**Background**

Small workshops and automation labs turn grippers, nests and parts between two working positions. We want to sell them, from our catalogue, a compact air-driven rotary table. It bolts into their own machine and carries the tooling they already have.

**Goals**

- Swing 180 degrees. The user can adjust each end position by 3 degrees either way.
- Deliver 5.4 N m at the table with air at 1.0 MPa.
- Carry a 40 kg payload. Bear 398 N down, 197 N up, 233 N sideways and 6.4 N m of tilt.
- Turn 90 degrees in 0.2 to 1 s, depending on the load, and absorb 1.21 J of load energy at each end.
- Rest at each end without play while the air is on.
- Leave a clear way of at least 8 mm through the centre for tool hoses.
- Share its main pieces with two later versions: one with a 90 degree swing, one with plain stops for light loads.

**Constraints**

- 3,000 a year.
- At most 140 x 150 mm in plan and 65 mm high, including everything that moves, at any setting. Air fittings are extra. At most 1.6 kg.
- Tooling: locates on a 65 h8 rim or in a 32 H8 recess 4.5 mm deep, with a 4 mm pin 23 to 25 mm from the centre. Eight M6 screws on a 48 mm circle.
- Host machine: a 22 mm spigot 2.5 mm high, a 4 mm pin 28 to 30 mm from the centre, and two screws 84 mm apart on the centre line, M8 from above or M10 from below.
- Air: 0.2 to 1.0 MPa, clean and unlubricated, from the host's 5/2 valve with flow controls. R 1/8 fittings at one end, or M5 fittings at the sides.
- The user can add round 4 mm cylinder switches to sense the end positions.
- Indoor use, 5 to 50 °C.

# The design

**1. What arrives at the end of the swing**

With steady acceleration the table arrives at twice its mean speed: 3.14 rad/s for 90 degrees in 1 s, and 15.7 rad/s in 0.2 s. The 1.21 J limit then allows 2 x 1.21 / 3.14² = 0.245 kg m² at 1 s, and 0.0098 kg m² at 0.2 s. A 40 kg steel cylinder as tall as it is wide has about 0.17 kg m², so the full payload needs about 0.85 s for 90 degrees. The host's flow controls set this.

Side load and tilt act together as 233 N at 6,400 / 233 = 27.5 mm above the tool face.

**2. Two racks round one pinion**

A vane motor would fit: 25 mm long on a 14 mm shaft, it needs a radius of about 23 mm. But a vane must seal along straight edges and into corners, where a piston takes a round lip seal. One rack piston would need a 30 mm bore, and would push the pinion sideways with about 690 N.

I use two 21 mm pistons on opposite sides of the pinion. Their tooth forces balance.

- Force: π/4 x 21² x 1 MPa = 346 N each.
- Torque: 2 x 346 N x 8.8 mm = 6.1 N m, which leaves 11 per cent for friction.
- Teeth: module 0.8, 22 teeth, 12 mm wide. Contact stress is about 600 MPa, so both sides are hardened steel: 42CrMo4 for the pinion, stainless 420 for the pistons, whose ends stand in unlubricated air.

**3. Room for the host's screws and the stroke**

The host's screws lie on the centre line, so they pass between the bores. With the bores 33 mm apart, 12 mm of metal is left for an 8.6 mm hole. The tightest place there is beside the M10 thread, with 1.5 mm.

The rack moves 27.6 mm for 180 degrees, or 14.3 mm each way with both stops set out. The gear room opens each bore 9.2 mm either side of the middle. The pistons' wear rings start 24 mm from the piston's middle and so come no nearer than 9.7 mm. Each piston is 73 mm long and the body 103 mm, which leaves 0.7 mm before the covers at the widest setting. Two 12 mm covers make 127 mm.

**4. Stopping at 55 mm, not at the teeth**

An absorber takes the load's 1.21 J and the drive's work over its stroke, 5.4 N m x 0.127 rad = 0.69 J. Over 7 mm at 70 per cent efficiency that is about 390 N. Stopping a piston over the same angle would take 390 x 55 / 8.8 = about 2,400 N, most of it through the teeth.

So an arm on the table strikes one of two bought M10 x 1 absorbers, rated 5.9 J, at 55 mm radius. The absorber's case is the final stop, and air holds the arm against it. One turn moves the end position by 1.0 degree; a lock nut holds it. The arm is hardened steel with a crowned head, so it meets the rod squarely at each end. Its neck clears the bearing retainer by 0.5 mm.

A second arm seat on the table, a quarter turn away, serves the 90 degree version. Two plugged M10 x 1 holes in the port cover serve the version with stop bolts.

**5. Keeping the table low**

A sealed 6906 bearing carries the table, and a 6801 steadies the pinion's foot 31 mm below. The combined side load gives 233 x 52.5 / 31.2 = 392 N at the foot and 625 N at the main bearing. Both are well below the bearings' static ratings, about 0.9 kN for the 6801 and 4.5 kN for the 6906.

A preloaded angular contact pair would have less play, but a second 9 mm bearing makes the unit 72 mm high. The single bearing keeps it at 63 mm.

Arm and absorber bar reach 56.5 mm above the base. With its face at 57 mm the table would have a rim that the arm interrupts, so the face stands at 63 mm. The arm's seat is closed above, at 58 mm. That leaves 5 mm of unbroken rim, 4 mm of it below the chamfer; the recess guides a tool over 3.5 mm.

The added height also gives room for a thicker floor under the table's screws. At 6.5 mm the stress at their holes would be about 215 MPa, near the yield of 6061-T6 and too much under a 40 kg load. The floor is 10.5 mm thick, with M5 x 16 screws. Even if the stress falls only in proportion to the thickness, and the higher face adds 14 per cent of tilt, it is 215 x 6.5 / 10.5 x 1.14 = 152 MPa. That is below the 240 MPa yield, but above the 95 MPa or so that the alloy bears for 500 million reversals. How much of it alternates must be worked out before release.

Retainer and table each stop 0.3 mm short of the part below, so their screws clamp the bearing rings whatever the width tolerance.

**6. One valve for four chambers**

The pistons move in opposite directions, so each port must feed the near end of one bore and the far end of the other. Outside hoses would need fittings at both ends, and the brief wants them at one. Instead, a 3 mm passage runs along each upper corner of the body. In the far cover each crosses to the other bore in a channel of its own, behind a flat plate.

At the port end, a bore and the passage beside it share one pressure and one gasket. At the far end they carry opposite pressures, so each has its own O-ring, with 2.1 mm of metal between the seats. A 1.5 mm hole behind each port is a fixed restrictor.

Lip seals at both piston ends keep pressure out of the greased gear room. A magnet in each piston faces two switch grooves in the body's side.

**Making 3,000 a year**

- Body: 6063-T6 extrusion, which gives bores, passages and grooves in one section; then milled, bored, reamed and hard anodised. Bearing seats and bores are cut from the same datums, which sets the gear centres.
- Covers: die-cast A380, with pockets and channels cored; sealing faces and threads are cut.
- Pistons and pinion: turned, teeth cut, induction hardened. The pinion's journals are ground.
- Table, bearing retainer and absorber bar: 6061-T6, turned or milled, anodised. The seal retainers are turned from the same alloy and left bare.
- Arm: investment cast 42CrMo4, hardened and nickel plated.
- Passage plate: laser-cut 5052, faced to lie flush.
- Seals: moulded nitrile. Wear rings: moulded acetal.
- Bought: bearings, absorbers, O-rings, magnets, snap rings, plugs, washers, lock nuts, the pin and screws.

**Assembly and service**

1. Press the lower bearing into the body.
2. Slide in each piston with its magnet and wear rings. Bring each end flush with the body and fit its seal there, so that no lip crosses the gear room.
3. Hold the pistons by their end slots, flush with opposite ends of the body. Lower the pinion, with its pin and main bearing, toward the timing dimple.
4. Fit the retainer at 1.2 N m and the table at 2 N m.
5. Fit the far cover with its seal and plate, then the port cover.
6. Fit bar, arm and absorbers. Set both ends under air and lock the nuts.

Absorbers change from the rear. For new seals, take off covers and arm; turning the table 98 degrees from mid-swing brings the piston ends flush with the body.

**Check against the brief**

- Swing and adjustment: met, 180 degrees and 3 degrees either way. The arm still clears the bar by 2.8 mm.
- Torque: to be tested; 6.1 N m before friction.
- Payload and table loads: to be tested on the whole unit. The bearings carry them statically. The centre of a 40 kg load must lie within 6.4 N m / 392 N = 16 mm of the axis.
- Energy: met; 1.9 J with the drive's work, against 5.9 J.
- Swing time: to be tested at 0.2 s, and at 0.2 MPa supply.
- Rest without play: met in the turning direction, against a solid stop. In tilt the main bearing keeps its own small play, which leaves the need open.
- Hose way: met, 9 mm.
- Size: met; 127 x 134 x 63 mm with the arm's sweep and the absorbers set fully out.
- Mass: met, 1.5 kg against 1.6: body and covers about 0.6, pistons and pinion 0.4, table, retainer, arm and bar 0.3, bought parts 0.2.
- Tooling: met for the rim, recess, pin and M6 screws. A tool's collar may reach 6 mm down round the rim, which leaves 0.5 mm above arm and bar.
- Host and air interfaces: met; recess 3 mm deep, pin slot at 28 to 30 mm, screws 84 mm apart. With M5 fittings, the user plugs the two end ports.
- Switches: the grooves take them; sensing at both ends is to be tested.
- Later versions: met, by the second arm seat and the plugged holes.
- Temperature and unlubricated air: to be tested on nitrile seals greased for life.
- Volume: the processes above suit 3,000 a year, about 12 a working day; machining times are still to be worked out.

**Trade-offs and open points**

- The single deep groove bearing has some play, so this is no precision table. Its tilt at the tool must be worked out and the buyer asked whether he allows it; if not, it needs the preloaded pair, and he must allow 72 mm of height.
- There is no brake: vented, the table turns freely. The buyer must say whether an off-centre load can then turn it; if so, the host needs a lock.
- Tool screws may enter the table by 16 mm at most, because the retainer lies 0.5 mm below.
- The table's own screws are held to 2 N m, to spare the aluminium at their holes. This limit is still to be tested.
- The arm sweeps in the open, so the host machine must guard it. No guard is drawn, and the buyer has yet to confirm his.

design.py (build123d, millimetres) builds the pieces and their assembly, and ends with product, the parts list, where each made piece names the folder of its shop programs. Its other words: bodies: what moves as one, the first standing still; joins: how the copies of a body hold; joints: a tree, each at 0 in the pose drawn; flexible: thin and springy; stops: copies that meet at the end of a range; couples: gears, screws, belts and cables; followers: pushed along until they touch; cables: drawn only; order: each copy with the way it comes from, and how far; show: about six seconds of the product at work; carries: the load of its use; yearly: how many are made in a year; spec: the ratings, loads, sizes and flows of such a product; drives: what moves each axis; tools: tool points with their payload. Part 1 of 2:

FILE: design.py
"""Pneumatic rotary table: two 21 mm rack pistons, 180 degree swing, external shock absorbers."""

import math

from build123d import *


# Body
LENGTH, WIDTH, HEIGHT = 127, 70, 40
COVER_T = 12
BODY_L = LENGTH - 2 * COVER_T
EDGE = 0.5  # chamfer on long edges and on the mouths of bores
BORE_D = 21
BORE_Y, BORE_Z = 16.5, 18.5  # the mounting holes pass between the bores
PASSAGE_D, PASSAGE_Y, PASSAGE_Z = 3, 28, 32.5  # air to the far ends
GROOVE_D, GROOVE_MOUTH, GROOVE_Y, GROOVE_RISE = 4.4, 3.2, 32.5, 7  # for round 4 mm cylinder switches
FLUTE_W, FLUTE_DEPTH = 5.6, 1.2  # shallow flute between the switch grooves
MOUNT_X, MOUNT_D, MOUNT_SINK_D, MOUNT_SINK = 42, 8.6, 14, 8.5  # for ISO 4762 M8 from above
MOUNT_THREAD = 15  # M10 from below
AUX_Y, AUX_THREAD = 22, 8.5  # four M6 holes in the top
CENTRING_D, CENTRING_DEPTH = 22, 3  # H8 recess in the base
SLOT_W, SLOT_TRAVEL, SLOT_DEPTH = 4, 2, 4.5  # H9 slots for a 4 mm locating pin
TOP_SLOT_R, TOP_SLOT_ANGLE = 39, 225
BASE_SLOT_R, BASE_SLOT_ANGLE = 28, 180
COVER_SCREWS = [(-12, 34.5), (12, 34.5), (-28, 5.3), (28, 5.3)]  # across, up
COVER_THREAD = 10

# Threads: diameter, pitch, tap drill
M2, M4, M5, M6, M10 = (2, 0.4, 1.6), (4, 0.7, 3.3), (5, 0.8, 4.2), (6, 1, 5), (10, 1.5, MOUNT_D)
M10_FINE = (10, 1, 9)
PIPE_1_8 = (9.728, 0.907, 8.6)
CLEAR = {M2: 2.4, M4: 4.5, M5: 5.5, M6: 6.6}
DRILL_POINT = 140
MOUTH = 0.3  # countersink beyond a thread or a fitted hole
LEAD = 0.3  # lead-in on small shafts and rings

# Bearings, both closed and greased for life
MAIN_D, MAIN_OD, MAIN_B = 30, 47, 9  # ISO 15 size 6906, with a rubber seal on each side
MAIN_BALL, MAIN_BALLS, MAIN_SEAL_T, MAIN_SEAL_SUNK = 4.8, 14, 0.8, 0.4
MAIN_Z = 33.5
MAIN_TOP = MAIN_Z + MAIN_B
MAIN_JOURNAL_D, MAIN_SHOULDER_D = MAIN_D + 0.01, 34  # k5
MAIN_RELIEF_D, MAIN_RELIEF = 44, 0.5  # shoulders touch one ring only
FLANGE_ROOM_D, FLANGE_ROOM_Z = 35, 30.4
CLAMP_GAP = 0.3  # stays open under retainer and table, so that their screws clamp the rings; these may be 0.12 narrow
FOOT_D, FOOT_OD, FOOT_B = 12, 21, 5  # ISO 15 size 6801
FOOT_Z, FOOT_RELIEF_D, FOOT_RELIEF_Z = 4.3, 18.5, 4
BASE_HOLE_D = 12  # the floor round it covers the lower bearing
FOOT_SEAT_D, FOOT_JOURNAL_D = FOOT_OD - 0.02, FOOT_D - 0.01  # N7 and g5: the pinion floats in this bearing, and lifts out of it
GEAR_ROOM_D = 22

# Gearing
MODULE, TEETH, PRESSURE_ANGLE, BACKLASH = 0.8, 22, 20, 0.04
PITCH_R = MODULE * TEETH / 2
TOOTH_PITCH = math.pi * MODULE
FACE_W = 12  # the whole width of the racks; at 1 MPa the hardened flanks bear 600 MPa
GEAR_Z = BORE_Z - FACE_W / 2
RACK_GAPS, RACK_FLAT = 17, 46
RACK_LINE = BORE_Y - PITCH_R  # pitch line, from the piston's axis

# Pinion, with heights above the base
HOLLOW_D = 9
NECK_D, NECK_R = 14, 0.7
PINION_Z0, PINION_SHOULDER_Z, FLANGE_Z, PINION_TOP = 4.3, 9.5, 30.8, 40.2
RELIEF_W, RELIEF_DEPTH = 1, 0.25  # run-out for the grinding wheel
HUB_SCREW_R, HUB_SCREWS, HUB_THREAD = 10, 6, 6.4
PIN_D, PIN_L, PIN_R, PIN_PROUD = 3, 8, 12, 3.5
PIN_TIGHT_D, PIN_FREE_D = PIN_D - 0.02, PIN_D + 0.02  # pressed in the pinion, sliding in the table
PIN_DRILL, PIN_DRILLED = 2.8, 0.6

# Piston, with stations from its middle
PISTON_D, PISTON_END = 20.7, 36.5
WEAR_AT, WEAR_GROOVE_W, WEAR_GROOVE_D = 24, 3.2, 18
WEAR_W, WEAR_OD, WEAR_GAP = 3, 20.9, 1
SEAL_AT, SEAL_SEAT_D = 28.5, 15
SEAL_W, SEAL_FLARE, SEAL_LIP, SEAL_HEEL = 3, 0.25, 0.9, 1.4
STUB_AT, STUB_D = 32, 8
SETTING_SLOT_W, SETTING_SLOT = 1.6, 1  # for a blade that holds the rack upright while the pinion goes in
CLIP_AT, CLIP_T, CLIP_GROOVE_W, CLIP_GROOVE_D = 34.5, 0.8, 0.9, 7.6  # DIN 471, 8 x 0.8
KEEPER_D, KEEPER_BORE, KEEPER_RECESS_D = 20.4, 8.1, 15.5
MAGNET_D, MAGNET_T, MAGNET_POCKET_D, MAGNET_FLOOR = 8, 4, 8.1, 5.3
MAGNET_WELL_D, MAGNET_WELL_FLOOR = 14, 6.3  # air round the magnet, so that the steel does not short its field

# Bearing retainer
RING_D, RING_H = 67, 6.5
RING_BORE, RING_SEAT = 40, MAIN_TOP - HEIGHT  # the lip covers the bearing under the tool holes
RING_SCREW_R, RING_SINK_D, RING_SINK, RING_THREAD = 28.5, 7.5, 3, 8  # four DIN 7984 M4
MARK_D, MARK_DEPTH = 1.5, 0.15  # index line at each quarter

# Table
TABLE_D, TABLE_T, TABLE_TOP = 65, 16, 63  # h8 rim, unbroken above the arm's seat
TABLE_Z = TABLE_TOP - TABLE_T
TABLE_EDGE = 1  # chamfer on rim and recess
HUB_D, HUB_Z = MAIN_D - 0.01, PINION_TOP + CLAMP_GAP  # g6 in the main bearing
COLLAR_D, COLLAR_Z = RING_BORE - 1, MAIN_TOP + MAIN_RELIEF  # runs close in the retainer
RECESS_D, RECESS_DEPTH = 32, 4.5  # H8 centring recess
WELL_D, WELL_DEPTH = 29.5, 12  # leaves a floor of 10.5 under the table's screws
TOOL_R, TOOL_HOLES = 24, 8  # M6 tool pattern
TABLE_SLOT_R, TABLE_SLOT_ANGLE = 23, 202.5
SEAT_R, SEAT_W, SEAT_THREAD = 29, 23.2, 10.3
SEAT_TOP, SEAT_CORNER = 58, 1.5  # the cutter's round corners lie above the arm
SEAT_ANGLES = (0, 270)  # the second seat takes the other arm of the 90 degree version

# Stop arm
ARM_REACH, ARM_TOP = 60.3, 56.5
ARM_NECK_W, ARM_HEAD_W = 23, 27
ARM_NECK_T, ARM_HEAD_T = 9.5, 15
STRIKE_R, CROWN_R, CROWN_FROM, BLEND_R = 55, 18, 50, 3.5
ARM_STEP_R, ARM_STEP_ANGLE, ARM_STEP_FILLET = 49.5, 25, 1.5
ARM_SCREW_Y, ARM_SCREW_Z, ARM_SINK_D, ARM_SINK = 7.25, 51, 9, 5.3

# Absorber bar and absorbers
BAR_FRONT, BAR_BACK, BAR_H = 28.5, 47, 16.5
BAR_RELIEF_D = RING_D + 1
LUG_R, LUG_H, LUG_SLOPE, LUG_FILLET, PAD_Y = 5.5, 9, 60, 6, 27.3
ABSORBER_Z, ABSORBER_L, ABSORBER_END_D = 48, 55.5, 8.6
ABSORBER_NOSE, ABSORBER_TAIL = 3, 7
NOSE_SEAM, TAIL_SEAM, SEAM = 1.2, 3, 0.2  # where the end caps meet the case
ROD_D, ROD_STROKE, ROD_INSIDE = 3, 7, 14
NUT_AF, NUT_T = 14, 4

# Covers, with depths from the inner face
COVER_INSET, COVER_CORNER, COVER_ROUND = 0.1, 1, 0.5
DRAFT, CORE_DRAFT, CAST_STOCK = 1.5, 3.5, 0.4
CORE_DEPTH, CORE_TIP, CORE_WALL = 8.5, 0.8, 1.8  # pockets that even out the walls
CRESCENT_R, CRESCENT_W, CRESCENT_DEPTH = 9.6, 2.8, 7.5
CRESCENT_ARCS = [(-120, 33), (83, 120)]  # from, to; the port lies in the gap
WAIST_W, WAIST_FOOT_W, WAIST_RIM, WAIST_CORNER = 12, 18.5, 2, 1.5
FLOOR_POCKETS = [((-21.5, 14.5), 8.4), ((23, 14), 5.6), ((-15.5, 8.2), 3.2), ((17, 8.2), 3.2)]  # place, diameter
RIM_POCKETS = [((0, 36.3), 12, 3.4), *[((s * 9.6, 3.7), 4, 3.2) for s in (-1, 1)], *[((s * 20.3, 34.8), 4.6, 4.2) for s in (-1, 1)]]  # place, length, width
NOTCH_W, NOTCH_STEP_AT, NOTCH_STEP = 4.6, 5, 0.15  # at the inner face; passes a 4 mm switch wherever the cover sits on its screws
SCREW_SINK_D, SCREW_SINK, SCREW_CORE_D = 8, 4.4, 4.1
PORT_Y, PORT_Z, PORT_MOUTH, PORT_CORE_D = 25, 32, 0.7, 8
PORT_THREAD, PORT_DEPTH = 8.8, 10.2  # 7.4 of full thread to ISO 7-1, and the lead of the tap
ORIFICE_D, ORIFICE_AT = 1.5, 16  # fixed restrictor
SIDE_PORT_Z, SIDE_PORT_AT, SIDE_SPOT_D, SIDE_SPOT_Y = 33.5, 5.5, 9, 34.5
SIDE_THREAD, SIDE_DRILLED = 4.2, 6.5
PLUG_Y, PLUG_L, PLUG_SPOT_D, PLUG_SPOT, PLUG_CORE_D = 14.5, 8, 13, 0.5, 8.4

# Static seals and the crossing of the passages
GASKET_T, GASKET_SEAT, GASKET_W, BEAD_R, SEAT_PLAY = 1.5, 1.2, 1.7, 0.6, 0.1
KEYHOLE_R, KEYHOLE_W, KEYHOLE_FILLET = 13, 7.6, 2
KEYHOLE_L = math.hypot(PASSAGE_Y - BORE_Y, PASSAGE_Z - BORE_Z)
KEYHOLE_ANGLE = math.degrees(math.atan2(PASSAGE_Z - BORE_Z, PASSAGE_Y - BORE_Y))
CORD, CORD_SEAT = 1.5, 1.15  # metric O-rings under the passage plate, squeezed 23 per cent
BORE_RING_D, PASSAGE_RING_D = 22, 4
BORE_SEAT_D, PASSAGE_SEAT_D = BORE_RING_D + 2 * CORD, PASSAGE_RING_D + 2 * CORD
PLATE_T, PLATE_MIDDLE_R, PLATE_SCREW_R, PLATE_THREAD = 2.8, 14.5, 11, 3.8
PLATE_LAP = 0.4  # beyond the keyhole outline, so that the plate covers the O-rings' seats
PLATE_SCREW_ANGLES = (80, 270)  # one screw is off the middle: turned over, the plate can't be fixed
RECESS = PLATE_T  # the plate is faced to +0/-0.03 and its recess to +0.03/-0, so it lies flush
HEAD_ROOM_D = 5  # in the body, for the heads of the plate's screws
CHANNEL_RISE, CHANNEL_END, CHANNEL_W, TIE_W = 5, 10, 3, 5
CHANNEL_SEAT_W = CHANNEL_W + 2 * (GASKET_W + SEAT_PLAY)

# Fasteners: head diameter, head height, key
HEADS = {M4: (7, 4, 3), M5: (8.5, 5, 4), M6: (10, 6, 5)}  # ISO 4762
LOW_HEAD = (7, 2.8, 2.5)  # DIN 7984 M4
SIDE_PLUG_AF, SIDE_PLUG_HEAD, SIDE_PLUG_L, WASHER_D, WASHER_T = 7, 2.6, 3.5, 7.8, 0.6

# Motion
SWING = 180
ADJUST = 3  # degrees each way at each stop
CUSHION = 7.3  # the last degrees, in which an absorber brakes
OFF_STOP = 10
TABLE_ANGLE = 180 + OFF_STOP
MM_PER_DEGREE = math.radians(PITCH_R)
PISTON_SHIFT = (SWING / 2 - OFF_STOP) * MM_PER_DEGREE
TIMING_ANGLE = 180 + SWING / 2 - (BODY_L / 2 - PISTON_END) / MM_PER_DEGREE  # of the pinion's pin, with the pistons flush with the body's ends
TIMING_R, TIMING_D = 26.5, 2  # a dimple under the retainer marks it

SIDES = (-1, 1)
BASE = (Align.CENTER, Align.CENTER, Align.MIN)
GROOVES = [(s * GROOVE_Y, BORE_Z + k * GROOVE_RISE) for s in SIDES for k in SIDES]


def polar(radius, angle):
    return radius * math.cos(math.radians(angle)), radius * math.sin(math.radians(angle))


def ring_of(radius, count, start=0):
    return [polar(radius, start + 360 * k / count) for k in range(count)]


HUB_HOLES = ring_of(HUB_SCREW_R, HUB_SCREWS, 30)
RING_HOLES = ring_of(RING_SCREW_R, 4, 45)
PLATE_SCREWS = [(x, BORE_Z + y) for x, y in (polar(PLATE_SCREW_R, a) for a in PLATE_SCREW_ANGLES)]
BORES, PASSAGES = [(s * BORE_Y, BORE_Z) for s in SIDES], [(s * PASSAGE_Y, PASSAGE_Z) for s in SIDES]


def turned(profile, axis=Axis.Z):
    """A solid of revolution from (radius, height) corners."""
    with BuildPart() as solid:
        with BuildSketch(Plane.XZ):
            Polygon(*(profile if axis == Axis.Z else [(h, r) for r, h in profile]), align=None)
        revolve(axis=axis)
    return solid.part


def point_length(d):
    return d / 2 / math.tan(math.radians(DRILL_POINT / 2))


def drilled_depth(thread, depth):
    """The tap drill goes a pitch and a half beyond the thread."""
    return round(depth + 1.5 * thread[1] + 0.05, 1)


def tapped(thread, depth, drilled=None):
    """A blind tapped hole, countersunk, from z = 0 downward."""
    r, core = thread[0] / 2, thread[2] / 2
    drilled = drilled or drilled_depth(thread, depth)
    return turned([(0, 0), (r + MOUTH, 0), (r, -MOUTH), (r, -depth), (core, -depth), (core, -drilled), (0, -drilled - point_length(2 * core))])


def bored(d, depth, mouth=MOUTH, both=False):
    """A flat-bottomed or through hole with a lead-in, from z = 0 downward."""
    foot = [(d / 2, mouth - depth), (d / 2 + mouth, -depth)] if both else [(d / 2, -depth)]
    return turned([(0, 0), (d / 2 + mouth, 0), (d / 2, -mouth), *foot, (0, -depth)])


def pin_hole(d, depth):
    """A reamed blind hole for the pin, ending in the drill's point."""
    r, core, drilled = d / 2, PIN_DRILL / 2, depth + PIN_DRILLED
    return turned([(0, 0), (r + MOUTH, 0), (r, -MOUTH), (r, -depth), (core, -depth), (core, -drilled), (0, -drilled - point_length(PIN_DRILL))])


def locating_slot(radius, angle):
    with BuildSketch() as slot:
        with PolarLocations(radius + SLOT_TRAVEL / 2, 1, angle):
            SlotCenterToCenter(SLOT_TRAVEL, SLOT_W)
    return slot.sketch


def body_section(stock=0.0, bore=BORE_D):
    """The extrusion; stock lies on top and base."""
    with BuildSketch() as section:
        with Locations((0, HEIGHT / 2)):
            Rectangle(WIDTH, HEIGHT + 2 * stock)
        chamfer(section.vertices(), EDGE + stock)
        for y, z in GROOVES:
            with Locations((y, z)):
                Circle(GROOVE_D / 2, mode=Mode.SUBTRACT)
            with Locations((math.copysign(WIDTH / 2, y), z)):
                Rectangle(WIDTH - 2 * GROOVE_Y, GROOVE_MOUTH, mode=Mode.SUBTRACT)
        for side in SIDES:
            with Locations((side * WIDTH / 2, BORE_Z)):
                RectangleRounded(2 * FLUTE_DEPTH, FLUTE_W, EDGE, mode=Mode.SUBTRACT)
            with Locations((side * BORE_Y, BORE_Z)):
                Circle(bore / 2, mode=Mode.SUBTRACT)
            with Locations((side * PASSAGE_Y, PASSAGE_Z)):
                Circle(PASSAGE_D / 2, mode=Mode.SUBTRACT)
    return section.sketch


def end_plane(side):
    """An end face of the body: x across, y up, z outward."""
    return Plane((side * BODY_L / 2, 0, 0), x_dir=(0, side, 0), z_dir=(side, 0, 0))


def keyhole(grow=0.0):
    """The outline round one bore (at the origin) and its passage (along x)."""
    with BuildSketch() as outline:
        Circle(KEYHOLE_R + grow)
        with Locations((KEYHOLE_L / 2, 0)):
            SlotCenterToCenter(KEYHOLE_L, KEYHOLE_W + 2 * grow)
        fillet([v for v in outline.vertices() if 0 < v.X < KEYHOLE_R + grow - 1e-3 and abs(v.Y) > 1e-3], KEYHOLE_FILLET - grow)
    return outline.sketch


KEYHOLES = [Pos(s * BORE_Y, BORE_Z) * Rot(Z=90 - s * (90 - KEYHOLE_ANGLE)) for s in SIDES]


def make_body():
    top, base = Plane.XY.offset(HEIGHT), Plane((0, 0, 0), x_dir=(1, 0, 0), z_dir=(0, 0, -1))
    pinion_room = turned([
        (0, 0), (CENTRING_D / 2 + MOUTH, 0), (CENTRING_D / 2, MOUTH), (CENTRING_D / 2, CENTRING_DEPTH),
        (BASE_HOLE_D / 2, CENTRING_DEPTH), (BASE_HOLE_D / 2, FOOT_RELIEF_Z), (FOOT_RELIEF_D / 2, FOOT_RELIEF_Z),
        (FOOT_RELIEF_D / 2, FOOT_Z), (FOOT_SEAT_D / 2, FOOT_Z), (FOOT_SEAT_D / 2, FOOT_Z + FOOT_B),
        (GEAR_ROOM_D / 2, FOOT_Z + FOOT_B + EDGE), (GEAR_ROOM_D / 2, FLANGE_ROOM_Z), (FLANGE_ROOM_D / 2, FLANGE_ROOM_Z),
        (FLANGE_ROOM_D / 2, MAIN_Z - MAIN_RELIEF), (MAIN_RELIEF_D / 2, MAIN_Z - MAIN_RELIEF),
        (MAIN_RELIEF_D / 2, MAIN_Z), (MAIN_OD / 2, MAIN_Z), (MAIN_OD / 2, HEIGHT - EDGE), (MAIN_OD / 2 + EDGE, HEIGHT), (0, HEIGHT)])
    with BuildPart() as body:
        with BuildSketch(Plane.YZ):
            add(body_section())
        extrude(amount=BODY_L / 2, both=True)
        with BuildSketch(end_plane(1)):  # seats of the port gaskets, each joining a bore to its passage
            with Locations(*KEYHOLES):
                add(keyhole())
        extrude(amount=-GASKET_SEAT, mode=Mode.SUBTRACT)
        with BuildSketch(end_plane(-1)):  # a closed seat for each bore and each passage, with metal between them
            with Locations(*BORES):
                Circle(BORE_SEAT_D / 2)
            with Locations(*PASSAGES):
                Circle(PASSAGE_SEAT_D / 2)
            with Locations(*PLATE_SCREWS):
                Circle(HEAD_ROOM_D / 2)
        extrude(amount=-CORD_SEAT, mode=Mode.SUBTRACT)
        for side, mouth in ((-1, -CORD_SEAT), (1, -GASKET_SEAT)):
            with Locations(end_plane(side)):
                with Locations(*[(s * BORE_Y, BORE_Z, mouth) for s in SIDES]):
                    add(bored(BORE_D, 2 * EDGE, EDGE), mode=Mode.SUBTRACT)
                with Locations(*COVER_SCREWS):
                    add(tapped(M4, COVER_THREAD), mode=Mode.SUBTRACT)
        add(pinion_room, mode=Mode.SUBTRACT)
        with Locations(top):
            with GridLocations(2 * MOUNT_X, 0, 2, 1):
                Cylinder(MOUNT_D / 2, 2 * HEIGHT, mode=Mode.SUBTRACT)
                add(bored(MOUNT_SINK_D, MOUNT_SINK), mode=Mode.SUBTRACT)
            with GridLocations(2 * MOUNT_X, 2 * AUX_Y, 2, 2):
                add(tapped(M6, AUX_THREAD), mode=Mode.SUBTRACT)
            with Locations(*RING_HOLES):
                add(tapped(M4, RING_THREAD), mode=Mode.SUBTRACT)
            with Locations(polar(TIMING_R, TIMING_ANGLE)):
                add(turned([(0, 0), (TIMING_D / 2, 0), (0, -TIMING_D / 2)]), mode=Mode.SUBTRACT)
        with Locations(base):
            with GridLocations(2 * MOUNT_X, 0, 2, 1):
                add(bored(M10[0], MOUNT_THREAD), mode=Mode.SUBTRACT)
        with BuildSketch(top):
            add(locating_slot(TOP_SLOT_R, TOP_SLOT_ANGLE))
        extrude(amount=-SLOT_DEPTH, mode=Mode.SUBTRACT)
        with BuildSketch():
            add(locating_slot(BASE_SLOT_R, BASE_SLOT_ANGLE))
        extrude(amount=SLOT_DEPTH, mode=Mode.SUBTRACT)
    return body.part


def plate_outline(grow=0.0):
    with BuildSketch() as outline:
        with Locations(*KEYHOLES):
            add(keyhole(PLATE_LAP + grow))
        with Locations((0, BORE_Z)):
            Circle(PLATE_MIDDLE_R + grow)
        waists = [v for v in outline.vertices() if 1 < abs(v.X) < BORE_Y and abs(v.Y - BORE_Z) > KEYHOLE_R / 2
                  and abs(math.hypot(v.X, v.Y - BORE_Z) - PLATE_MIDDLE_R - grow) < 1e-3]
        fillet(waists, KEYHOLE_FILLET - grow)
    return outline.sketch


def channel_route(side):
    """From a passage, behind its own bore, to the hole into the other bore."""
    rise = -side * CHANNEL_RISE
    knee = BORE_Y + rise / math.tan(math.radians(KEYHOLE_ANGLE))
    return [(side * PASSAGE_Y, PASSAGE_Z), (side * knee, BORE_Z + rise), (-side * CHANNEL_END, BORE_Z + rise)]


def channel(side, width):
    with BuildSketch() as outline:
        with BuildLine() as route:
            FilletPolyline(*channel_route(side), radius=CHANNEL_SEAT_W)
        SlotArc(route.wire(), width)
    return outline.sketch


def channel_seat(grow=0.0):
    with BuildSketch() as outline:
        for side in SIDES:
            add(channel(side, CHANNEL_SEAT_W + 2 * grow))
        with Locations((0, BORE_Z)):
            Rectangle(TIE_W + 2 * grow, 2 * CHANNEL_RISE)
        fillet([v for v in outline.vertices() if abs(v.X) < TIE_W], 1 - grow)
    return outline.sketch


def cored(sketch, start, end, draft=CORE_DRAFT, tip=0.0):
    """What a die's core takes away: the sketch at height start, narrowing toward height end, where its edge has the radius tip."""
    with BuildPart() as core:
        with BuildSketch():
            add(sketch if end > start else mirror(sketch, Plane.XZ, mode=Mode.PRIVATE))
        extrude(amount=abs(end - start), taper=draft)
        if tip:
            fillet(core.edges().group_by(Axis.Z)[-1], tip)
    return core.part.moved(Pos(Z=start) * Rot(X=0 if end > start else 180))


def core_pin(d, depth):
    """A tapered core from z = 0 downward."""
    return turned([(0, 0), (d / 2, 0), (d / 2 - depth * math.tan(math.radians(CORE_DRAFT)), -depth), (0, -depth)])


def notches(width):
    with BuildSketch() as outline:
        for y, z in GROOVES:
            with Locations((y + math.copysign(width / 2, y), z)):
                SlotCenterToCenter(width, width)
    return outline.sketch


def cover_blank(step=0.0):
    """The outside that both die castings share, with stock on the inner face. step widens the outer part of the switch notches."""
    outer = Plane.XY.offset(COVER_T)
    notch = NOTCH_W + 2 * COVER_T * math.tan(math.radians(DRAFT))
    with BuildPart() as blank:
        with BuildSketch(Plane.XY.offset(-CAST_STOCK)):
            with Locations((0, HEIGHT / 2)):
                RectangleRounded(WIDTH - 2 * COVER_INSET, HEIGHT - 2 * COVER_INSET, COVER_CORNER)
        extrude(amount=COVER_T + CAST_STOCK, taper=DRAFT)
        fillet(blank.faces().sort_by(Axis.Z)[-1].edges(), COVER_ROUND)
        add(cored(notches(notch), COVER_T, -2 * CAST_STOCK, DRAFT), mode=Mode.SUBTRACT)
        if step:
            add(cored(notches(notch + 2 * step), COVER_T, NOTCH_STEP_AT, DRAFT), mode=Mode.SUBTRACT)
        with Locations(outer):
            with Locations(*COVER_SCREWS):
                add(core_pin(SCREW_SINK_D, SCREW_SINK), mode=Mode.SUBTRACT)
        with Locations(outer.offset(-SCREW_SINK)):
            with Locations(*COVER_SCREWS):
                add(core_pin(SCREW_CORE_D, COVER_T - SCREW_SINK + CAST_STOCK), mode=Mode.SUBTRACT)
    return blank.part


def port_cover_casting():
    with BuildSketch() as crescents:  # core out the rooms before the pistons
        for start, end in CRESCENT_ARCS:
            with BuildLine(mode=Mode.PRIVATE) as arc:
                CenterArc((BORE_Y, BORE_Z), CRESCENT_R, start, end - start)
            SlotArc(arc.wire(), CRESCENT_W)
        mirror(about=Plane.YZ)
    with BuildSketch() as waist:  # cores out the middle
        with Locations((0, HEIGHT / 2)):
            Rectangle(WAIST_W, HEIGHT - 2 * WAIST_RIM)
        with Locations((0, WAIST_RIM)):
            Rectangle(WAIST_FOOT_W, BORE_Z / 2, align=(Align.CENTER, Align.MIN))
        with Locations(*KEYHOLES):
            Circle(KEYHOLE_R + CORE_WALL, mode=Mode.SUBTRACT)
        fillet(waist.vertices(), WAIST_CORNER)
    with BuildPart() as casting:
        add(cover_blank())
        add(cored(crescents.sketch, -CAST_STOCK, CRESCENT_DEPTH, tip=CORE_TIP), mode=Mode.SUBTRACT)
        add(cored(waist.sketch, -CAST_STOCK, CORE_DEPTH, tip=CORE_TIP), mode=Mode.SUBTRACT)
        with Locations(*[(s * PORT_Y, PORT_Z, COVER_T) for s in SIDES]):
            add(core_pin(PORT_CORE_D, PORT_DEPTH - CAST_STOCK), mode=Mode.SUBTRACT)
        with Locations(*[(s * PLUG_Y, BORE_Z, COVER_T) for s in SIDES]):
            add(core_pin(PLUG_CORE_D, COVER_T - CORE_WALL), mode=Mode.SUBTRACT)
    return casting.part


ORIFICES = [tuple((place * Pos(ORIFICE_AT, 0)).position)[:2] for place in KEYHOLES]


def side_plane(side):
    """The spot face of a side port on the port cover, z outward."""
    return Plane((side * SIDE_SPOT_Y, SIDE_PORT_Z, SIDE_PORT_AT), x_dir=(0, 0, 1), z_dir=(side, 0, 0))


def make_port_cover():
    with BuildPart() as cover:
        add(port_cover_casting())
        split(bisect_by=Plane.XY)
        with Locations(*COVER_SCREWS):
            Cylinder(CLEAR[M4] / 2, COVER_T, align=BASE, mode=Mode.SUBTRACT)
        with Locations(*[(s * PORT_Y, PORT_Z, COVER_T) for s in SIDES]):
            add(bored(PIPE_1_8[0], PORT_THREAD, PORT_MOUTH), mode=Mode.SUBTRACT)
            add(bored(PIPE_1_8[2], PORT_DEPTH), mode=Mode.SUBTRACT)
        with Locations(*ORIFICES):
            Cylinder(ORIFICE_D / 2, COVER_T, align=BASE, mode=Mode.SUBTRACT)
        with Locations(*[(s * PLUG_Y, BORE_Z, COVER_T - PLUG_SPOT) for s in SIDES]):  # stop bolt holes of the series, plugged
            Cylinder(PLUG_SPOT_D / 2, PLUG_SPOT, align=BASE, mode=Mode.SUBTRACT)
            add(bored(M10_FINE[0], COVER_T), mode=Mode.SUBTRACT)
        with Locations(*[side_plane(s) for s in SIDES]):
            Cylinder(SIDE_SPOT_D / 2, 1, align=BASE, mode=Mode.SUBTRACT)
            add(tapped(M5, SIDE_THREAD, SIDE_DRILLED), mode=Mode.SUBTRACT)
    return cover.part


def far_cover_casting():
    floor = RECESS - CAST_STOCK
    with BuildSketch() as pockets:  # core out the floor beside the channels
        for place, d in FLOOR_POCKETS:
            with Locations(place):
                Circle(d / 2)
    with BuildSketch() as rim_pockets:  # core out the rim
        for place, length, width in RIM_POCKETS:
            with Locations(place):
                SlotOverall(length, width)
    with BuildPart() as casting:
        add(cover_blank(NOTCH_STEP))
        add(cored(plate_outline(-CAST_STOCK), -CAST_STOCK, floor, 1.5 * CORE_DRAFT, CORE_TIP), mode=Mode.SUBTRACT)
        for side in SIDES:
            add(cored(channel(side, CHANNEL_W), floor, CORE_DEPTH, 1.2 * CORE_DRAFT, CORE_TIP), mode=Mode.SUBTRACT)
        add(cored(pockets.sketch, floor, CORE_DEPTH, 1.2 * CORE_DRAFT, CORE_TIP), mode=Mode.SUBTRACT)
        add(cored(rim_pockets.sketch, -CAST_STOCK, CORE_DEPTH, tip=CORE_TIP), mode=Mode.SUBTRACT)
    return casting.part


def make_far_cover():
    with BuildPart() as cover:
        add(far_cover_casting())
        split(bisect_by=Plane.XY)
        with BuildSketch():
            add(plate_outline())
        extrude(amount=RECESS, mode=Mode.SUBTRACT)
        with BuildSketch(Plane.XY.offset(RECESS)):
            add(channel_seat())
        extrude(amount=GASKET_SEAT, mode=Mode.SUBTRACT)
        with Locations(*COVER_SCREWS):
            Cylinder(CLEAR[M4] / 2, COVER_T, align=BASE, mode=Mode.SUBTRACT)
        with Locations(*[Pos(x, y, RECESS) * Rot(X=180) for x, y in PLATE_SCREWS]):
            add(tapped(M2, PLATE_THREAD), mode=Mode.SUBTRACT)
    return cover.part


PLATE_AIR_HOLES = [channel_route(s)[k] for s in SIDES for k in (0, -1)]


def make_passage_plate():
    with BuildPart() as plate:
        with BuildSketch():
            add(plate_outline(-2 * SEAT_PLAY))
            with Locations(*PLATE_AIR_HOLES):
                Circle(PASSAGE_D / 2, mode=Mode.SUBTRACT)
            with Locations(*PLATE_SCREWS):
                Circle(CLEAR[M2] / 2, mode=Mode.SUBTRACT)
        extrude(amount=PLATE_T)
    return plate.part


def beaded(outline):
    """A moulded seal of that outline, rounded into a cord so that it seals on a narrow land."""
    with BuildPart() as seal:
        with BuildSketch():
            add(outline)
        extrude(amount=GASKET_T)
        levels = seal.edges().group_by(Axis.Z)
        fillet(levels[0] + levels[-1], BEAD_R)
    return seal.part


def make_passage_seal():
    with BuildSketch() as outline:
        add(channel_seat(-SEAT_PLAY))
        for side in SIDES:
            add(channel(side, CHANNEL_W), mode=Mode.SUBTRACT)
    return beaded(outline.sketch)


def make_port_gasket():
    with BuildSketch() as outline:
        add(keyhole(-SEAT_PLAY))
        add(keyhole(-SEAT_PLAY - GASKET_W), mode=Mode.SUBTRACT)
    return beaded(outline.sketch)


def make_piston():
    """Along x, with the rack toward +y."""
    r = PISTON_D / 2
    half = [
        (r, WEAR_AT), (WEAR_GROOVE_D / 2, WEAR_AT), (WEAR_GROOVE_D / 2, WEAR_AT + WEAR_GROOVE_W), (r, WEAR_AT + WEAR_GROOVE_W),
        (r, SEAL_AT - LEAD), (r - LEAD, SEAL_AT), (SEAL_SEAT_D / 2, SEAL_AT), (SEAL_SEAT_D / 2, STUB_AT - LEAD), (SEAL_SEAT_D / 2 - LEAD, STUB_AT),
        (STUB_D / 2, STUB_AT), (STUB_D / 2, CLIP_AT), (CLIP_GROOVE_D / 2, CLIP_AT), (CLIP_GROOVE_D / 2, CLIP_AT + CLIP_GROOVE_W),
        (STUB_D / 2, CLIP_AT + CLIP_GROOVE_W), (STUB_D / 2, PISTON_END - LEAD), (STUB_D / 2 - LEAD, PISTON_END), (0, PISTON_END)]
    flank = math.tan(math.radians(PRESSURE_ANGLE))
    gap = TOOTH_PITCH / 4 + BACKLASH / 2
    tip, root = RACK_LINE + MODULE, RACK_LINE - 1.25 * MODULE
    with BuildPart() as piston:
        add(turned([(a, -b) for a, b in reversed(half)] + half, Axis.X))
        with BuildSketch():
            with Locations((0, tip)):
                Rectangle(RACK_FLAT, r, align=(Align.CENTER, Align.MIN))
            with GridLocations(TOOTH_PITCH, 0, RACK_GAPS, 1):
                Polygon((-gap + 1.25 * MODULE * flank, root), (gap - 1.25 * MODULE * flank, root),
                        (gap + MODULE * flank, tip), (-gap - MODULE * flank, tip), align=None)
        extrude(amount=r, both=True, mode=Mode.SUBTRACT)
        with BuildSketch(Plane.XZ.offset(MAGNET_FLOOR)):
            Circle(MAGNET_POCKET_D / 2)
        extrude(amount=r, mode=Mode.SUBTRACT)
        with BuildSketch(Plane.XZ.offset(MAGNET_WELL_FLOOR)):
            Circle(MAGNET_WELL_D / 2)
        extrude(amount=r, mode=Mode.SUBTRACT)
        with GridLocations(2 * PISTON_END, 0, 2, 1):
            Box(2 * SETTING_SLOT, SETTING_SLOT_W, STUB_D, mode=Mode.SUBTRACT)
    return piston.part


def make_wear_ring():
    with BuildPart() as ring:
        with BuildSketch():
            Circle(WEAR_OD / 2)
            Circle(WEAR_GROOVE_D / 2, mode=Mode.SUBTRACT)
            with Locations((0, WEAR_OD / 2)):  # the split lies on the unloaded side
                Rectangle(WEAR_GAP, WEAR_OD / 2, mode=Mode.SUBTRACT)
        extrude(amount=WEAR_W)
        chamfer([e for e in ring.edges().filter_by(GeomType.CIRCLE) if e.radius > WEAR_OD / 2 - LEAD], LEAD)
    return ring.part


def make_piston_seal():
    """A U-cup at its free size; the lips point to +z, toward the air."""
    inner, outer = SEAL_SEAT_D / 2 - SEAL_FLARE, BORE_D / 2 + SEAL_FLARE
    middle = (inner + outer) / 2
    return turned([
        (SEAL_SEAT_D / 2, 0), (PISTON_D / 2, 0), (outer, SEAL_W), (outer - SEAL_LIP, SEAL_W), (middle + SEAL_LIP / 2, SEAL_HEEL),
        (middle - SEAL_LIP / 2, SEAL_HEEL), (inner + SEAL_LIP, SEAL_W), (inner, SEAL_W)])


def make_seal_retainer():
    web, length = CLIP_AT - STUB_AT, PISTON_END - STUB_AT
    return turned([
        (KEEPER_BORE / 2 + LEAD, 0), (KEEPER_D / 2 - LEAD, 0), (KEEPER_D / 2, LEAD), (KEEPER_D / 2, length - EDGE), (KEEPER_D / 2 - EDGE, length),
        (KEEPER_RECESS_D / 2, length), (KEEPER_RECESS_D / 2, web), (KEEPER_BORE / 2, web), (KEEPER_BORE / 2, LEAD)])


def tooth_gap():
    """The space between two involute teeth, about the x axis."""
    base_r = PITCH_R * math.cos(math.radians(PRESSURE_ANGLE))
    root_r, out_r = PITCH_R - 1.25 * MODULE, PITCH_R + 1.1 * MODULE

    def involute(r):
        a = math.acos(base_r / r)
        return math.tan(a) - a

    def flank(r, side):
        half = (TOOTH_PITCH / 2 + BACKLASH) / (2 * PITCH_R) - involute(PITCH_R) + involute(max(r, base_r))
        return polar(r, side * math.degrees(half))

    radii = [base_r + (out_r - base_r) * (k / 5) ** 1.5 for k in range(6)]
    with BuildSketch() as gap:
        with BuildLine():
            for side in SIDES:
                Line(flank(root_r, side), flank(base_r, side))
                Spline(*[flank(r, side) for r in radii])
            ThreePointArc(flank(root_r, -1), (root_r, 0), flank(root_r, 1))
            Line(flank(out_r, -1), flank(out_r, 1))
        make_face()
    return gap.sketch


def make_pinion():
    """On the table's axis at its working height; a tooth and the pin lie toward +x."""
    tip, foot, seat = PITCH_R + MODULE, FOOT_JOURNAL_D / 2, MAIN_JOURNAL_D / 2
    with BuildPart() as pinion:
        add(turned([
            (HOLLOW_D / 2 + LEAD, PINION_Z0), (foot - LEAD, PINION_Z0), (foot, PINION_Z0 + LEAD), (foot, PINION_SHOULDER_Z - RELIEF_W),
            (foot - RELIEF_DEPTH, PINION_SHOULDER_Z - RELIEF_W), (foot - RELIEF_DEPTH, PINION_SHOULDER_Z), (NECK_D / 2, PINION_SHOULDER_Z),
            (NECK_D / 2, GEAR_Z), (tip - EDGE, GEAR_Z), (tip, GEAR_Z + EDGE), (tip, GEAR_Z + FACE_W), (NECK_D / 2, GEAR_Z + FACE_W),
            (NECK_D / 2, FLANGE_Z), (MAIN_SHOULDER_D / 2, FLANGE_Z), (MAIN_SHOULDER_D / 2, MAIN_Z), (seat - RELIEF_DEPTH, MAIN_Z),
            (seat - RELIEF_DEPTH, MAIN_Z + RELIEF_W), (seat, MAIN_Z + RELIEF_W), (seat, PINION_TOP - EDGE), (seat - EDGE, PINION_TOP),
            (HOLLOW_D / 2 + LEAD, PINION_TOP), (HOLLOW_D / 2, PINION_TOP - LEAD), (HOLLOW_D / 2, PINION_Z0 + LEAD)]))
        circles = pinion.edges().filter_by(GeomType.CIRCLE)
        fillet([e for e in circles if abs(e.radius - NECK_D / 2) < 1e-3 and e.arc_center.Z > BORE_Z], NECK_R)
        with BuildSketch(Plane.XY.offset(GEAR_Z)):
            with PolarLocations(0, TEETH, 180 / TEETH):
                add(tooth_gap())
        extrude(amount=FACE_W, mode=Mode.SUBTRACT)
        with Locations(Plane.XY.offset(PINION_TOP)):
            with Locations(*HUB_HOLES):
                add(tapped(M5, HUB_THREAD), mode=Mode.SUBTRACT)
            with Locations((PIN_R, 0)):
                add(pin_hole(PIN_TIGHT_D, PIN_L - PIN_PROUD), mode=Mode.SUBTRACT)
    return pinion.part


def make_bearing_retainer():
    """With the body's top at z = 0. It is centred by the main bearing's outer ring, and bears on that alone."""
    r = RING_D / 2
    with BuildPart() as ring:
        add(turned([
            (MAIN_OD / 2 + LEAD, CLAMP_GAP), (r - LEAD, CLAMP_GAP), (r, CLAMP_GAP + LEAD), (r, RING_H - LEAD), (r - LEAD, RING_H),
            (RING_BORE / 2, RING_H), (RING_BORE / 2, RING_SEAT), (MAIN_OD / 2, RING_SEAT), (MAIN_OD / 2, CLAMP_GAP + LEAD)]))
        with Locations(*[(x, y, RING_H) for x, y in RING_HOLES]):
            CounterBoreHole(CLEAR[M4] / 2, RING_SINK_D / 2, RING_SINK)
        with PolarLocations(r + MARK_D / 2 - MARK_DEPTH, 4):
            Cylinder(MARK_D / 2, RING_H, align=BASE, mode=Mode.SUBTRACT)
    return ring.part


def seat_plane(angle):
    """The floor of an arm seat on the table, at the height of its screws, z outward."""
    return Plane((*polar(SEAT_R, angle), ARM_SCREW_Z), x_dir=(*polar(1, angle + 90), 0), z_dir=(*polar(1, angle), 0))


def make_table():
    """On its axis at its working height; the arm's seat lies toward +x."""
    r, step_z, well_z = TABLE_D / 2, TABLE_TOP - RECESS_DEPTH, TABLE_TOP - WELL_DEPTH
    with BuildPart() as table:
        add(turned([
            (HOLLOW_D / 2 + MOUTH, HUB_Z), (HUB_D / 2 - LEAD, HUB_Z), (HUB_D / 2, HUB_Z + LEAD), (HUB_D / 2, MAIN_TOP),
            (MAIN_SHOULDER_D / 2, MAIN_TOP), (MAIN_SHOULDER_D / 2, COLLAR_Z), (COLLAR_D / 2 - EDGE, COLLAR_Z), (COLLAR_D / 2, COLLAR_Z + EDGE),
            (COLLAR_D / 2, TABLE_Z), (r - MOUTH, TABLE_Z), (r, TABLE_Z + MOUTH), (r, TABLE_TOP - TABLE_EDGE), (r - TABLE_EDGE, TABLE_TOP),
            (RECESS_D / 2 + TABLE_EDGE, TABLE_TOP), (RECESS_D / 2, TABLE_TOP - TABLE_EDGE),
            (RECESS_D / 2, step_z), (WELL_D / 2, step_z), (WELL_D / 2, well_z), (HOLLOW_D / 2 + MOUTH, well_z),
            (HOLLOW_D / 2, well_z - MOUTH), (HOLLOW_D / 2, HUB_Z + MOUTH)]))
        with Locations(Plane.XY.offset(TABLE_TOP)):
            with PolarLocations(TOOL_R, TOOL_HOLES):
                add(bored(M6[0], TABLE_T), mode=Mode.SUBTRACT)
            with Locations(*HUB_HOLES):
                Hole(CLEAR[M5] / 2)
        with Locations(Pos(PIN_R, 0, HUB_Z) * Rot(X=180)):
            add(pin_hole(PIN_FREE_D, PIN_PROUD), mode=Mode.SUBTRACT)
        with BuildSketch(Plane.XY.offset(TABLE_TOP)):
            add(locating_slot(TABLE_SLOT_R, TABLE_SLOT_ANGLE))
        extrude(amount=-SLOT_DEPTH, mode=Mode.SUBTRACT)
        for angle in SEAT_ANGLES:  # open below and outward; the rim passes above
            with BuildSketch(seat_plane(angle)):
                with Locations((0, SEAT_TOP - ARM_SCREW_Z)):
                    RectangleRounded(SEAT_W, TABLE_T, SEAT_CORNER, align=(Align.CENTER, Align.MAX))
            extrude(amount=r - SEAT_R + 1, mode=Mode.SUBTRACT)
        with Locations(*[seat_plane(a) for a in SEAT_ANGLES]):
            with GridLocations(2 * ARM_SCREW_Y, 0, 2, 1):
                add(tapped(M5, SEAT_THREAD), mode=Mode.SUBTRACT)
    return table.part


def arm_outline():
    """A straight neck and a head that is crowned on both sides, so that it meets the absorber's rod squarely."""
    neck = ARM_NECK_W / 2

    def crown(x):
        return x, ARM_HEAD_W / 2 - CROWN_R + math.sqrt(CROWN_R**2 - (x - STRIKE_R) ** 2)

    blend = math.sqrt(BLEND_R**2 - (BLEND_R + neck - crown(CROWN_FROM)[1]) ** 2)
    with BuildSketch() as outline:
        with BuildLine():
            Polyline((SEAT_R, 0), (SEAT_R, neck - EDGE), (SEAT_R + EDGE, neck), (CROWN_FROM - blend, neck))
            RadiusArc((CROWN_FROM - blend, neck), crown(CROWN_FROM), -BLEND_R)
            ThreePointArc(crown(CROWN_FROM), crown(STRIKE_R), crown(ARM_REACH))
            Line(crown(ARM_REACH), (ARM_REACH, 0))
            mirror(about=Plane.XZ)
        make_face()
    return outline.sketch


def arm_blank(outline):
    """As it lies on the table, along +x, with its top at z = 0."""
    drop = ARM_HEAD_T - ARM_NECK_T
    with BuildPart() as blank:
        with BuildSketch():
            add(outline)
        extrude(amount=-ARM_HEAD_T)
        with BuildSketch(Plane.XZ) as step:  # the neck clears the bearing retainer
            Polygon((0, -ARM_HEAD_T), (ARM_STEP_R + drop * math.tan(math.radians(ARM_STEP_ANGLE)), -ARM_HEAD_T),
                    (ARM_STEP_R, -ARM_NECK_T), (0, -ARM_NECK_T), align=None)
            fillet(step.vertices().group_by(Axis.Y)[-1].sort_by(Axis.X)[-1], ARM_STEP_FILLET)
        extrude(amount=ARM_HEAD_W, both=True, mode=Mode.SUBTRACT)
    return blank.part


def make_stop_arm():
    with BuildPart() as arm:
        add(arm_blank(arm_outline()))
        chamfer(arm.faces().sort_by(Axis.X)[-1].edges(), EDGE)
        with Locations(Plane.YZ.offset(ARM_REACH)):
            with Locations(*[(s * ARM_SCREW_Y, ARM_SCREW_Z - ARM_TOP) for s in SIDES]):
                CounterBoreHole(CLEAR[M5] / 2, ARM_SINK_D / 2, ARM_SINK)
    return arm.part


def bar_outline():
    tangent = (MOUNT_X + polar(LUG_R, 270 - LUG_SLOPE)[0], AUX_Y + polar(LUG_R, 270 - LUG_SLOPE)[1])
    root = (tangent[0] - (BAR_FRONT - tangent[1]) / math.tan(math.radians(LUG_SLOPE)), BAR_FRONT)
    with BuildSketch() as outline:
        with BuildLine():
            FilletPolyline((0, BAR_FRONT), root, tangent, radius=LUG_FILLET)
            ThreePointArc(tangent, (MOUNT_X, AUX_Y - LUG_R), (MOUNT_X + LUG_R, AUX_Y))
            Polyline((MOUNT_X + LUG_R, AUX_Y), (MOUNT_X + LUG_R, BAR_FRONT), (LENGTH / 2, BAR_FRONT), (LENGTH / 2, BAR_BACK), (0, BAR_BACK))
            mirror(about=Plane.YZ)
        make_face()
        ends = outline.vertices().group_by(Axis.X)
        chamfer(ends[0] + ends[-1], EDGE)
        Circle(BAR_RELIEF_D / 2, mode=Mode.SUBTRACT)
    return outline.sketch


def make_absorber_bar():
    """About the table's axis, with its foot at z = 0."""
    with BuildPart() as bar:
        with BuildSketch():
            add(bar_outline())
        extrude(amount=BAR_H)
        with Locations((0, PAD_Y, LUG_H)):
            Box(LENGTH, PAD_Y, BAR_H, align=(Align.CENTER, Align.MAX, Align.MIN), mode=Mode.SUBTRACT)
        with Locations(*[(s * MOUNT_X, AUX_Y, LUG_H) for s in SIDES]):
            Hole(CLEAR[M6] / 2)
        with Locations(Plane.XZ.offset(-BAR_FRONT)):
            with Locations(*[(s * STRIKE_R, ABSORBER_Z - HEIGHT) for s in SIDES]):
                add(bored(M10_FINE[0], BAR_BACK - BAR_FRONT), mode=Mode.SUBTRACT)
    return bar.part


# Bought parts


def make_absorber_body():
    """The nose, which is the end stop, at z = 0. Oil, piston and return spring are inside"""
    r, end = M10_FINE[0] / 2, ABSORBER_END_D / 2
    with BuildPart() as case:
        add(turned([
            (ROD_D / 2 + 0.03, 0), (end - MOUTH, 0), (end, -MOUTH), (end, -ABSORBER_NOSE), (r, end - r - ABSORBER_NOSE),
            (r, ABSORBER_TAIL - ABSORBER_L + r - end), (end, ABSORBER_TAIL - ABSORBER_L), (end, EDGE - ABSORBER_L), (end - EDGE, -ABSORBER_L),
            (0, -ABSORBER_L), (0, -ROD_INSIDE - ROD_STROKE - EDGE), (ROD_D / 2 + 0.03, -ROD_INSIDE - ROD_STROKE - EDGE)]))
        with Locations((0, 0, -NOSE_SEAM), (0, 0, TAIL_SEAM - ABSORBER_L)):
            add(turned([(end - SEAM, 0), (end + SEAM, -2 * SEAM), (end + SEAM, 2 * SEAM)]), mode=Mode.SUBTRACT)
        with Locations((0, 0, -ABSORBER_L)):  # driver slot, for setting the end position
            Box(1.5, ABSORBER_END_D, 1.5, align=BASE, mode=Mode.SUBTRACT)
    return case.part


def make_absorber_rod():
    r = ROD_D / 2
    return turned([(0, -ROD_INSIDE), (r, -ROD_INSIDE), (r, ROD_STROKE - 0.2), (r - 0.2, ROD_STROKE), (0, ROD_STROKE)])


def hexagon(af, height):
    """A hexagon from z = 0 up, with its corners turned off."""
    corner = af / math.sqrt(3) + 0.1
    slope = (corner - af / 2) * math.tan(math.radians(30))
    with BuildPart() as head:
        with BuildSketch():
            RegularPolygon(af / 2, 6, major_radius=False)
        extrude(amount=height)
        add(turned([(0, 0), (af / 2 - 0.1, 0), (corner, slope), (corner, height - slope), (af / 2 - 0.1, height), (0, height)]), mode=Mode.INTERSECT)
    return head.part


def make_lock_nut():
    with BuildPart() as nut:
        add(hexagon(NUT_AF, NUT_T))
        Hole(M10_FINE[0] / 2)
    return nut.part


def make_side_plug():
    r = M5[0] / 2
    with BuildPart() as plug:
        add(hexagon(SIDE_PLUG_AF, SIDE_PLUG_HEAD))
        add(turned([(0, 0), (r, 0), (r, EDGE - SIDE_PLUG_L), (r - EDGE, -SIDE_PLUG_L), (0, -SIDE_PLUG_L)]))
        with Locations((0, 0, SIDE_PLUG_HEAD)):
            Box(2 * SIDE_PLUG_AF, 1.2, 2.4, mode=Mode.SUBTRACT)
    return plug.part


def make_plug_washer():
    return turned([(M5[0] / 2, 0), (WASHER_D / 2, 0), (WASHER_D / 2, WASHER_T), (M5[0] / 2, WASHER_T)])


def make_taper_plug():
    r, lead = M10_FINE[0] / 2, 0.6
    with BuildPart() as plug:
        add(turned([(0, 0), (r - lead, 0), (r, -lead), (r, lead - PLUG_L), (r - lead, -PLUG_L), (0, -PLUG_L)]))
        with BuildSketch():
            RegularPolygon(2.5, 6, major_radius=False)
        extrude(amount=-4, mode=Mode.SUBTRACT)
    return plug.part


def make_cap_screw(thread, length, head=None):
    (d, k, key), r = head or HEADS[thread], thread[0] / 2
    lead, rim = min(0.24 * r, 0.6), 0.1 * k
    with BuildPart() as screw:
        add(turned([(0, -length), (r - lead, -length), (r, lead - length), (r, 0), (d / 2, 0), (d / 2, k - rim), (d / 2 - rim, k), (0, k)]))
        with BuildSketch(Plane.XY.offset(k)):
            RegularPolygon(key / 2, 6, major_radius=False)
        extrude(amount=-0.55 * k, mode=Mode.SUBTRACT)
    return screw.part


def make_plate_screw():
    """No. 0 miniature pan head with a cross recess."""
    r, head, k, length = M2[0] / 2, 1.75, 0.8, 6
    with BuildPart() as screw:
        add(turned([(0, -length), (r - 0.2, -length), (r, 0.2 - length), (r, 0), (head, 0), (head, k / 2), (head - k / 2, k), (0, k)]))
        with Locations((0, 0, k)):
            Box(2, 0.4, 1.2, mode=Mode.SUBTRACT)
            Box(0.4, 2, 1.2, mode=Mode.SUBTRACT)
    return screw.part


def plain_round(d, length, lead):
    return turned([(0, 0), (d / 2 - lead, 0), (d / 2, lead), (d / 2, length - lead), (d / 2 - lead, length), (0, length)])


def make_parallel_pin():
    return plain_round(PIN_D, PIN_L, 0.3)


def make_magnet():
    return plain_round(MAGNET_D, MAGNET_T, 0.2)


def make_o_ring(bore):
    with BuildPart() as ring:
        Torus((bore + CORD) / 2, CORD / 2)
    return ring.part


def make_snap_ring():
    inner, back, lug, lug_w, gap, eye = CLIP_GROOVE_D / 2, 1.5, 3.2, 2.4, 1.8, 1.2  # DIN 471, 8 x 0.8
    across = (gap + lug_w) / 2
    with BuildPart() as ring:
        with BuildSketch() as flat:
            with Locations((0, 0.2 * back)):
                Circle(inner + 0.8 * back)
            with Locations(*[(s * across, -0.6 * inner) for s in SIDES]):
                Rectangle(lug_w, inner + lug, align=(Align.CENTER, Align.MAX))
            Circle(inner + lug, mode=Mode.INTERSECT)
            Circle(inner, mode=Mode.SUBTRACT)
            Rectangle(gap, inner + 2 * lug, align=(Align.CENTER, Align.MAX), mode=Mode.SUBTRACT)
            fillet(flat.vertices(), 0.15 * back)
            with Locations(*[(s * across, -math.sqrt((inner + lug - eye) ** 2 - across**2)) for s in SIDES]):
                Circle(eye / 2, mode=Mode.SUBTRACT)
        extrude(amount=CLIP_T)
    return ring.part


MAIN_PITCH = (MAIN_D + MAIN_OD) / 2
MAIN_INNER_LAND, MAIN_OUTER_LAND = MAIN_PITCH - 0.6 * MAIN_BALL, MAIN_PITCH + 0.6 * MAIN_BALL


def bearing_ring(bore, outside, width, track=None):
    """track: the balls' circle and diameter."""
    with BuildPart() as ring:
        with BuildSketch(Plane.XZ) as section:
            with Locations(((bore + outside) / 4, width / 2)):
                Rectangle((outside - bore) / 2, width)
            chamfer(section.vertices(), 0.3 if track else 0.2)
            if track:
                with Locations((track[0] / 2, width / 2)):
                    Circle(0.51 * track[1], mode=Mode.SUBTRACT)
        revolve(axis=Axis.Z)
    return ring.part


def make_main_outer_ring():
    return bearing_ring(MAIN_OUTER_LAND, MAIN_OD, MAIN_B, (MAIN_PITCH, MAIN_BALL))

def make_main_inner_ring():
    return bearing_ring(MAIN_D, MAIN_INNER_LAND, MAIN_B, (MAIN_PITCH, MAIN_BALL))


def make_main_seal():
    """Held in the outer ring; its lip runs on the inner ring."""
    lip, rim = MAIN_INNER_LAND / 2, MAIN_OUTER_LAND / 2
    return turned([(lip, 0), (rim, 0), (rim, MAIN_SEAL_T), (lip + MAIN_SEAL_T, MAIN_SEAL_T), (lip, MAIN_SEAL_T / 3)])


def make_main_balls():
    with BuildPart() as balls:
        with BuildSketch(Plane.XZ):  # the cage
            with Locations((MAIN_PITCH / 2, MAIN_B / 2 + 0.2 * MAIN_BALL)):
                Rectangle(0.35 * MAIN_BALL, 0.8 * MAIN_BALL)
        revolve(axis=Axis.Z)
        with Locations((0, 0, MAIN_B / 2)):
            with PolarLocations(MAIN_PITCH / 2, MAIN_BALLS):
                Sphere(MAIN_BALL / 2)
    return balls.part


def make_foot_inner_ring():
    return bearing_ring(FOOT_D, 14.9, FOOT_B)


def make_foot_outer_ring():
    return bearing_ring(15.3, FOOT_OD, FOOT_B)


if __name__ == "__main__":
    turn = Rot(Z=TABLE_ANGLE)
    port_end, far_end = Location(end_plane(1)), Location(end_plane(-1))
    pistons = [Rot(Z=a) * Pos(-PISTON_SHIFT, -BORE_Y, BORE_Z) for a in (0, 180)]
    piston_ends = [p * Rot(Y=90 * s) for p in pistons for s in SIDES]
    bearing_faces = [Pos(Z=MAIN_Z), Pos(Z=MAIN_TOP) * Rot(X=180)]
    absorbers = [Pos(s * STRIKE_R, ARM_HEAD_W / 2, ABSORBER_Z) * Rot(X=90) for s in SIDES]
    side_ports = [port_end * Location(side_plane(s)) for s in SIDES]
    squeeze = (GASKET_T - GASKET_SEAT) / 2

    piston, wear_ring, piston_seal, seal_retainer = make_piston(), make_wear_ring(), make_piston_seal(), make_seal_retainer()
    snap_ring, magnet = make_snap_ring(), make_magnet()
    port_gasket, plate_screw, main_seal = make_port_gasket(), make_plate_screw(), make_main_seal()
    bore_ring, passage_ring = make_o_ring(BORE_RING_D), make_o_ring(PASSAGE_RING_D)
    absorber, rod, lock_nut = make_absorber_body(), make_absorber_rod(), make_lock_nut()
    taper_plug, side_plug, plug_washer = make_taper_plug(), make_side_plug(), make_plug_washer()
    cover_screw, retainer_screw = make_cap_screw(M4, 16), make_cap_screw(M4, 10, LOW_HEAD)
    table_screw, arm_screw, bar_screw = make_cap_screw(M5, 16), make_cap_screw(M5, 35), make_cap_screw(M6, 16)

    assembly = Compound(children=[
        Location() * make_body(),  # Body-1
        port_end * make_port_cover(),  # Port cover-1
        *[port_end * k * Pos(Z=-GASKET_SEAT - squeeze) * port_gasket for k in KEYHOLES],  # Port gasket
        *[port_end * Pos(s * PLUG_Y, BORE_Z, COVER_T - PLUG_SPOT) * taper_plug for s in SIDES],  # Taper plug
        *[p * plug_washer for p in side_ports],  # Plug washer
        *[p * Pos(Z=WASHER_T) * Rot(Z=-55) * side_plug for p in side_ports],  # Side plug
        far_end * make_far_cover(),  # Far cover-1
        far_end * Pos(Z=RECESS - squeeze) * make_passage_seal(),  # Passage seal-1
        far_end * make_passage_plate(),  # Passage plate-1
        *[far_end * Pos(x, y) * Rot(X=180) * plate_screw for x, y in PLATE_SCREWS],  # Plate screw
        *[far_end * Pos(x, y, -CORD_SEAT / 2) * bore_ring for x, y in BORES],  # Plate gasket
        *[far_end * Pos(x, y, -CORD_SEAT / 2) * passage_ring for x, y in PASSAGES],  # Passage gasket
        *[end * Pos(x, y, COVER_T - SCREW_SINK) * cover_screw for end in (far_end, port_end) for x, y in COVER_SCREWS],  # Cover screw
        *[p * piston for p in pistons],  # Rack piston
        *[p * Rot(X=90) * Pos(Z=MAGNET_FLOOR) * magnet for p in pistons],  # Magnet
        *[e * Pos(Z=WEAR_AT + (WEAR_GROOVE_W - WEAR_W) / 2) * wear_ring for e in piston_ends],  # Wear ring
        *[e * Pos(Z=SEAL_AT) * piston_seal for e in piston_ends],  # Piston seal
        *[e * Pos(Z=STUB_AT) * seal_retainer for e in piston_ends],  # Seal retainer
        *[e * Pos(Z=CLIP_AT) * snap_ring for e in piston_ends],  # Snap ring
        Pos(Z=FOOT_Z) * make_foot_outer_ring(),  # Lower bearing outer ring-1
        Pos(Z=FOOT_Z) * make_foot_inner_ring(),  # Lower bearing inner ring-1
        turn * make_pinion(),  # Pinion-1
        turn * Pos(PIN_R, 0, PINION_TOP + PIN_PROUD - PIN_L) * make_parallel_pin(),  # Parallel pin-1
        Pos(Z=MAIN_Z) * make_main_outer_ring(),  # Main bearing outer ring-1
        Pos(Z=MAIN_Z) * make_main_inner_ring(),  # Main bearing inner ring-1
        Pos(Z=MAIN_Z) * make_main_balls(),  # Main bearing balls-1
        *[f * Pos(Z=MAIN_SEAL_SUNK) * main_seal for f in bearing_faces],  # Main bearing seal
        Pos(Z=HEIGHT) * make_bearing_retainer(),  # Bearing retainer-1
        *[Pos(x, y, HEIGHT + RING_H - RING_SINK) * retainer_screw for x, y in RING_HOLES],  # Retainer screw
        turn * make_table(),  # Table-1
        *[turn * Pos(x, y, TABLE_TOP - WELL_DEPTH) * table_screw for x, y in HUB_HOLES],  # Table screw
        turn * Pos(Z=ARM_TOP) * make_stop_arm(),  # Stop arm-1
        *[turn * Pos(ARM_REACH - ARM_SINK, s * ARM_SCREW_Y, ARM_SCREW_Z) * Rot(Y=90) * arm_screw for s in SIDES],  # Arm screw
        Pos(Z=HEIGHT) * make_absorber_bar(),  # Absorber bar-1
        *[Pos(s * MOUNT_X, AUX_Y, HEIGHT + LUG_H) * bar_screw for s in SIDES],  # Bar screw
        *[a * absorber for a in absorbers],  # Absorber body
        *[a * rod for a in absorbers],  # Absorber rod
        *[Pos(s * STRIKE_R, BAR_BACK, ABSORBER_Z) * Rot(X=-90) * Rot(Z=30) * lock_nut for s in SIDES],  # Lock nut
    ])


def copies(name, *numbers):
    return [f"{name}-{n}" for n in numbers]


def thread_of(thread, start, end, male=True):
    return [{"male": male, "d": thread[0], "pitch": thread[1], "from": [0, 0, start], "to": [0, 0, end]}]


def piston_set(n):
    ends = (2 * n - 1, 2 * n)
    return [f"Rack piston-{n}", f"Magnet-{n}", *[c for name in ("Wear ring", "Piston seal", "Seal retainer", "Snap ring") for c in copies(name, *ends)]]
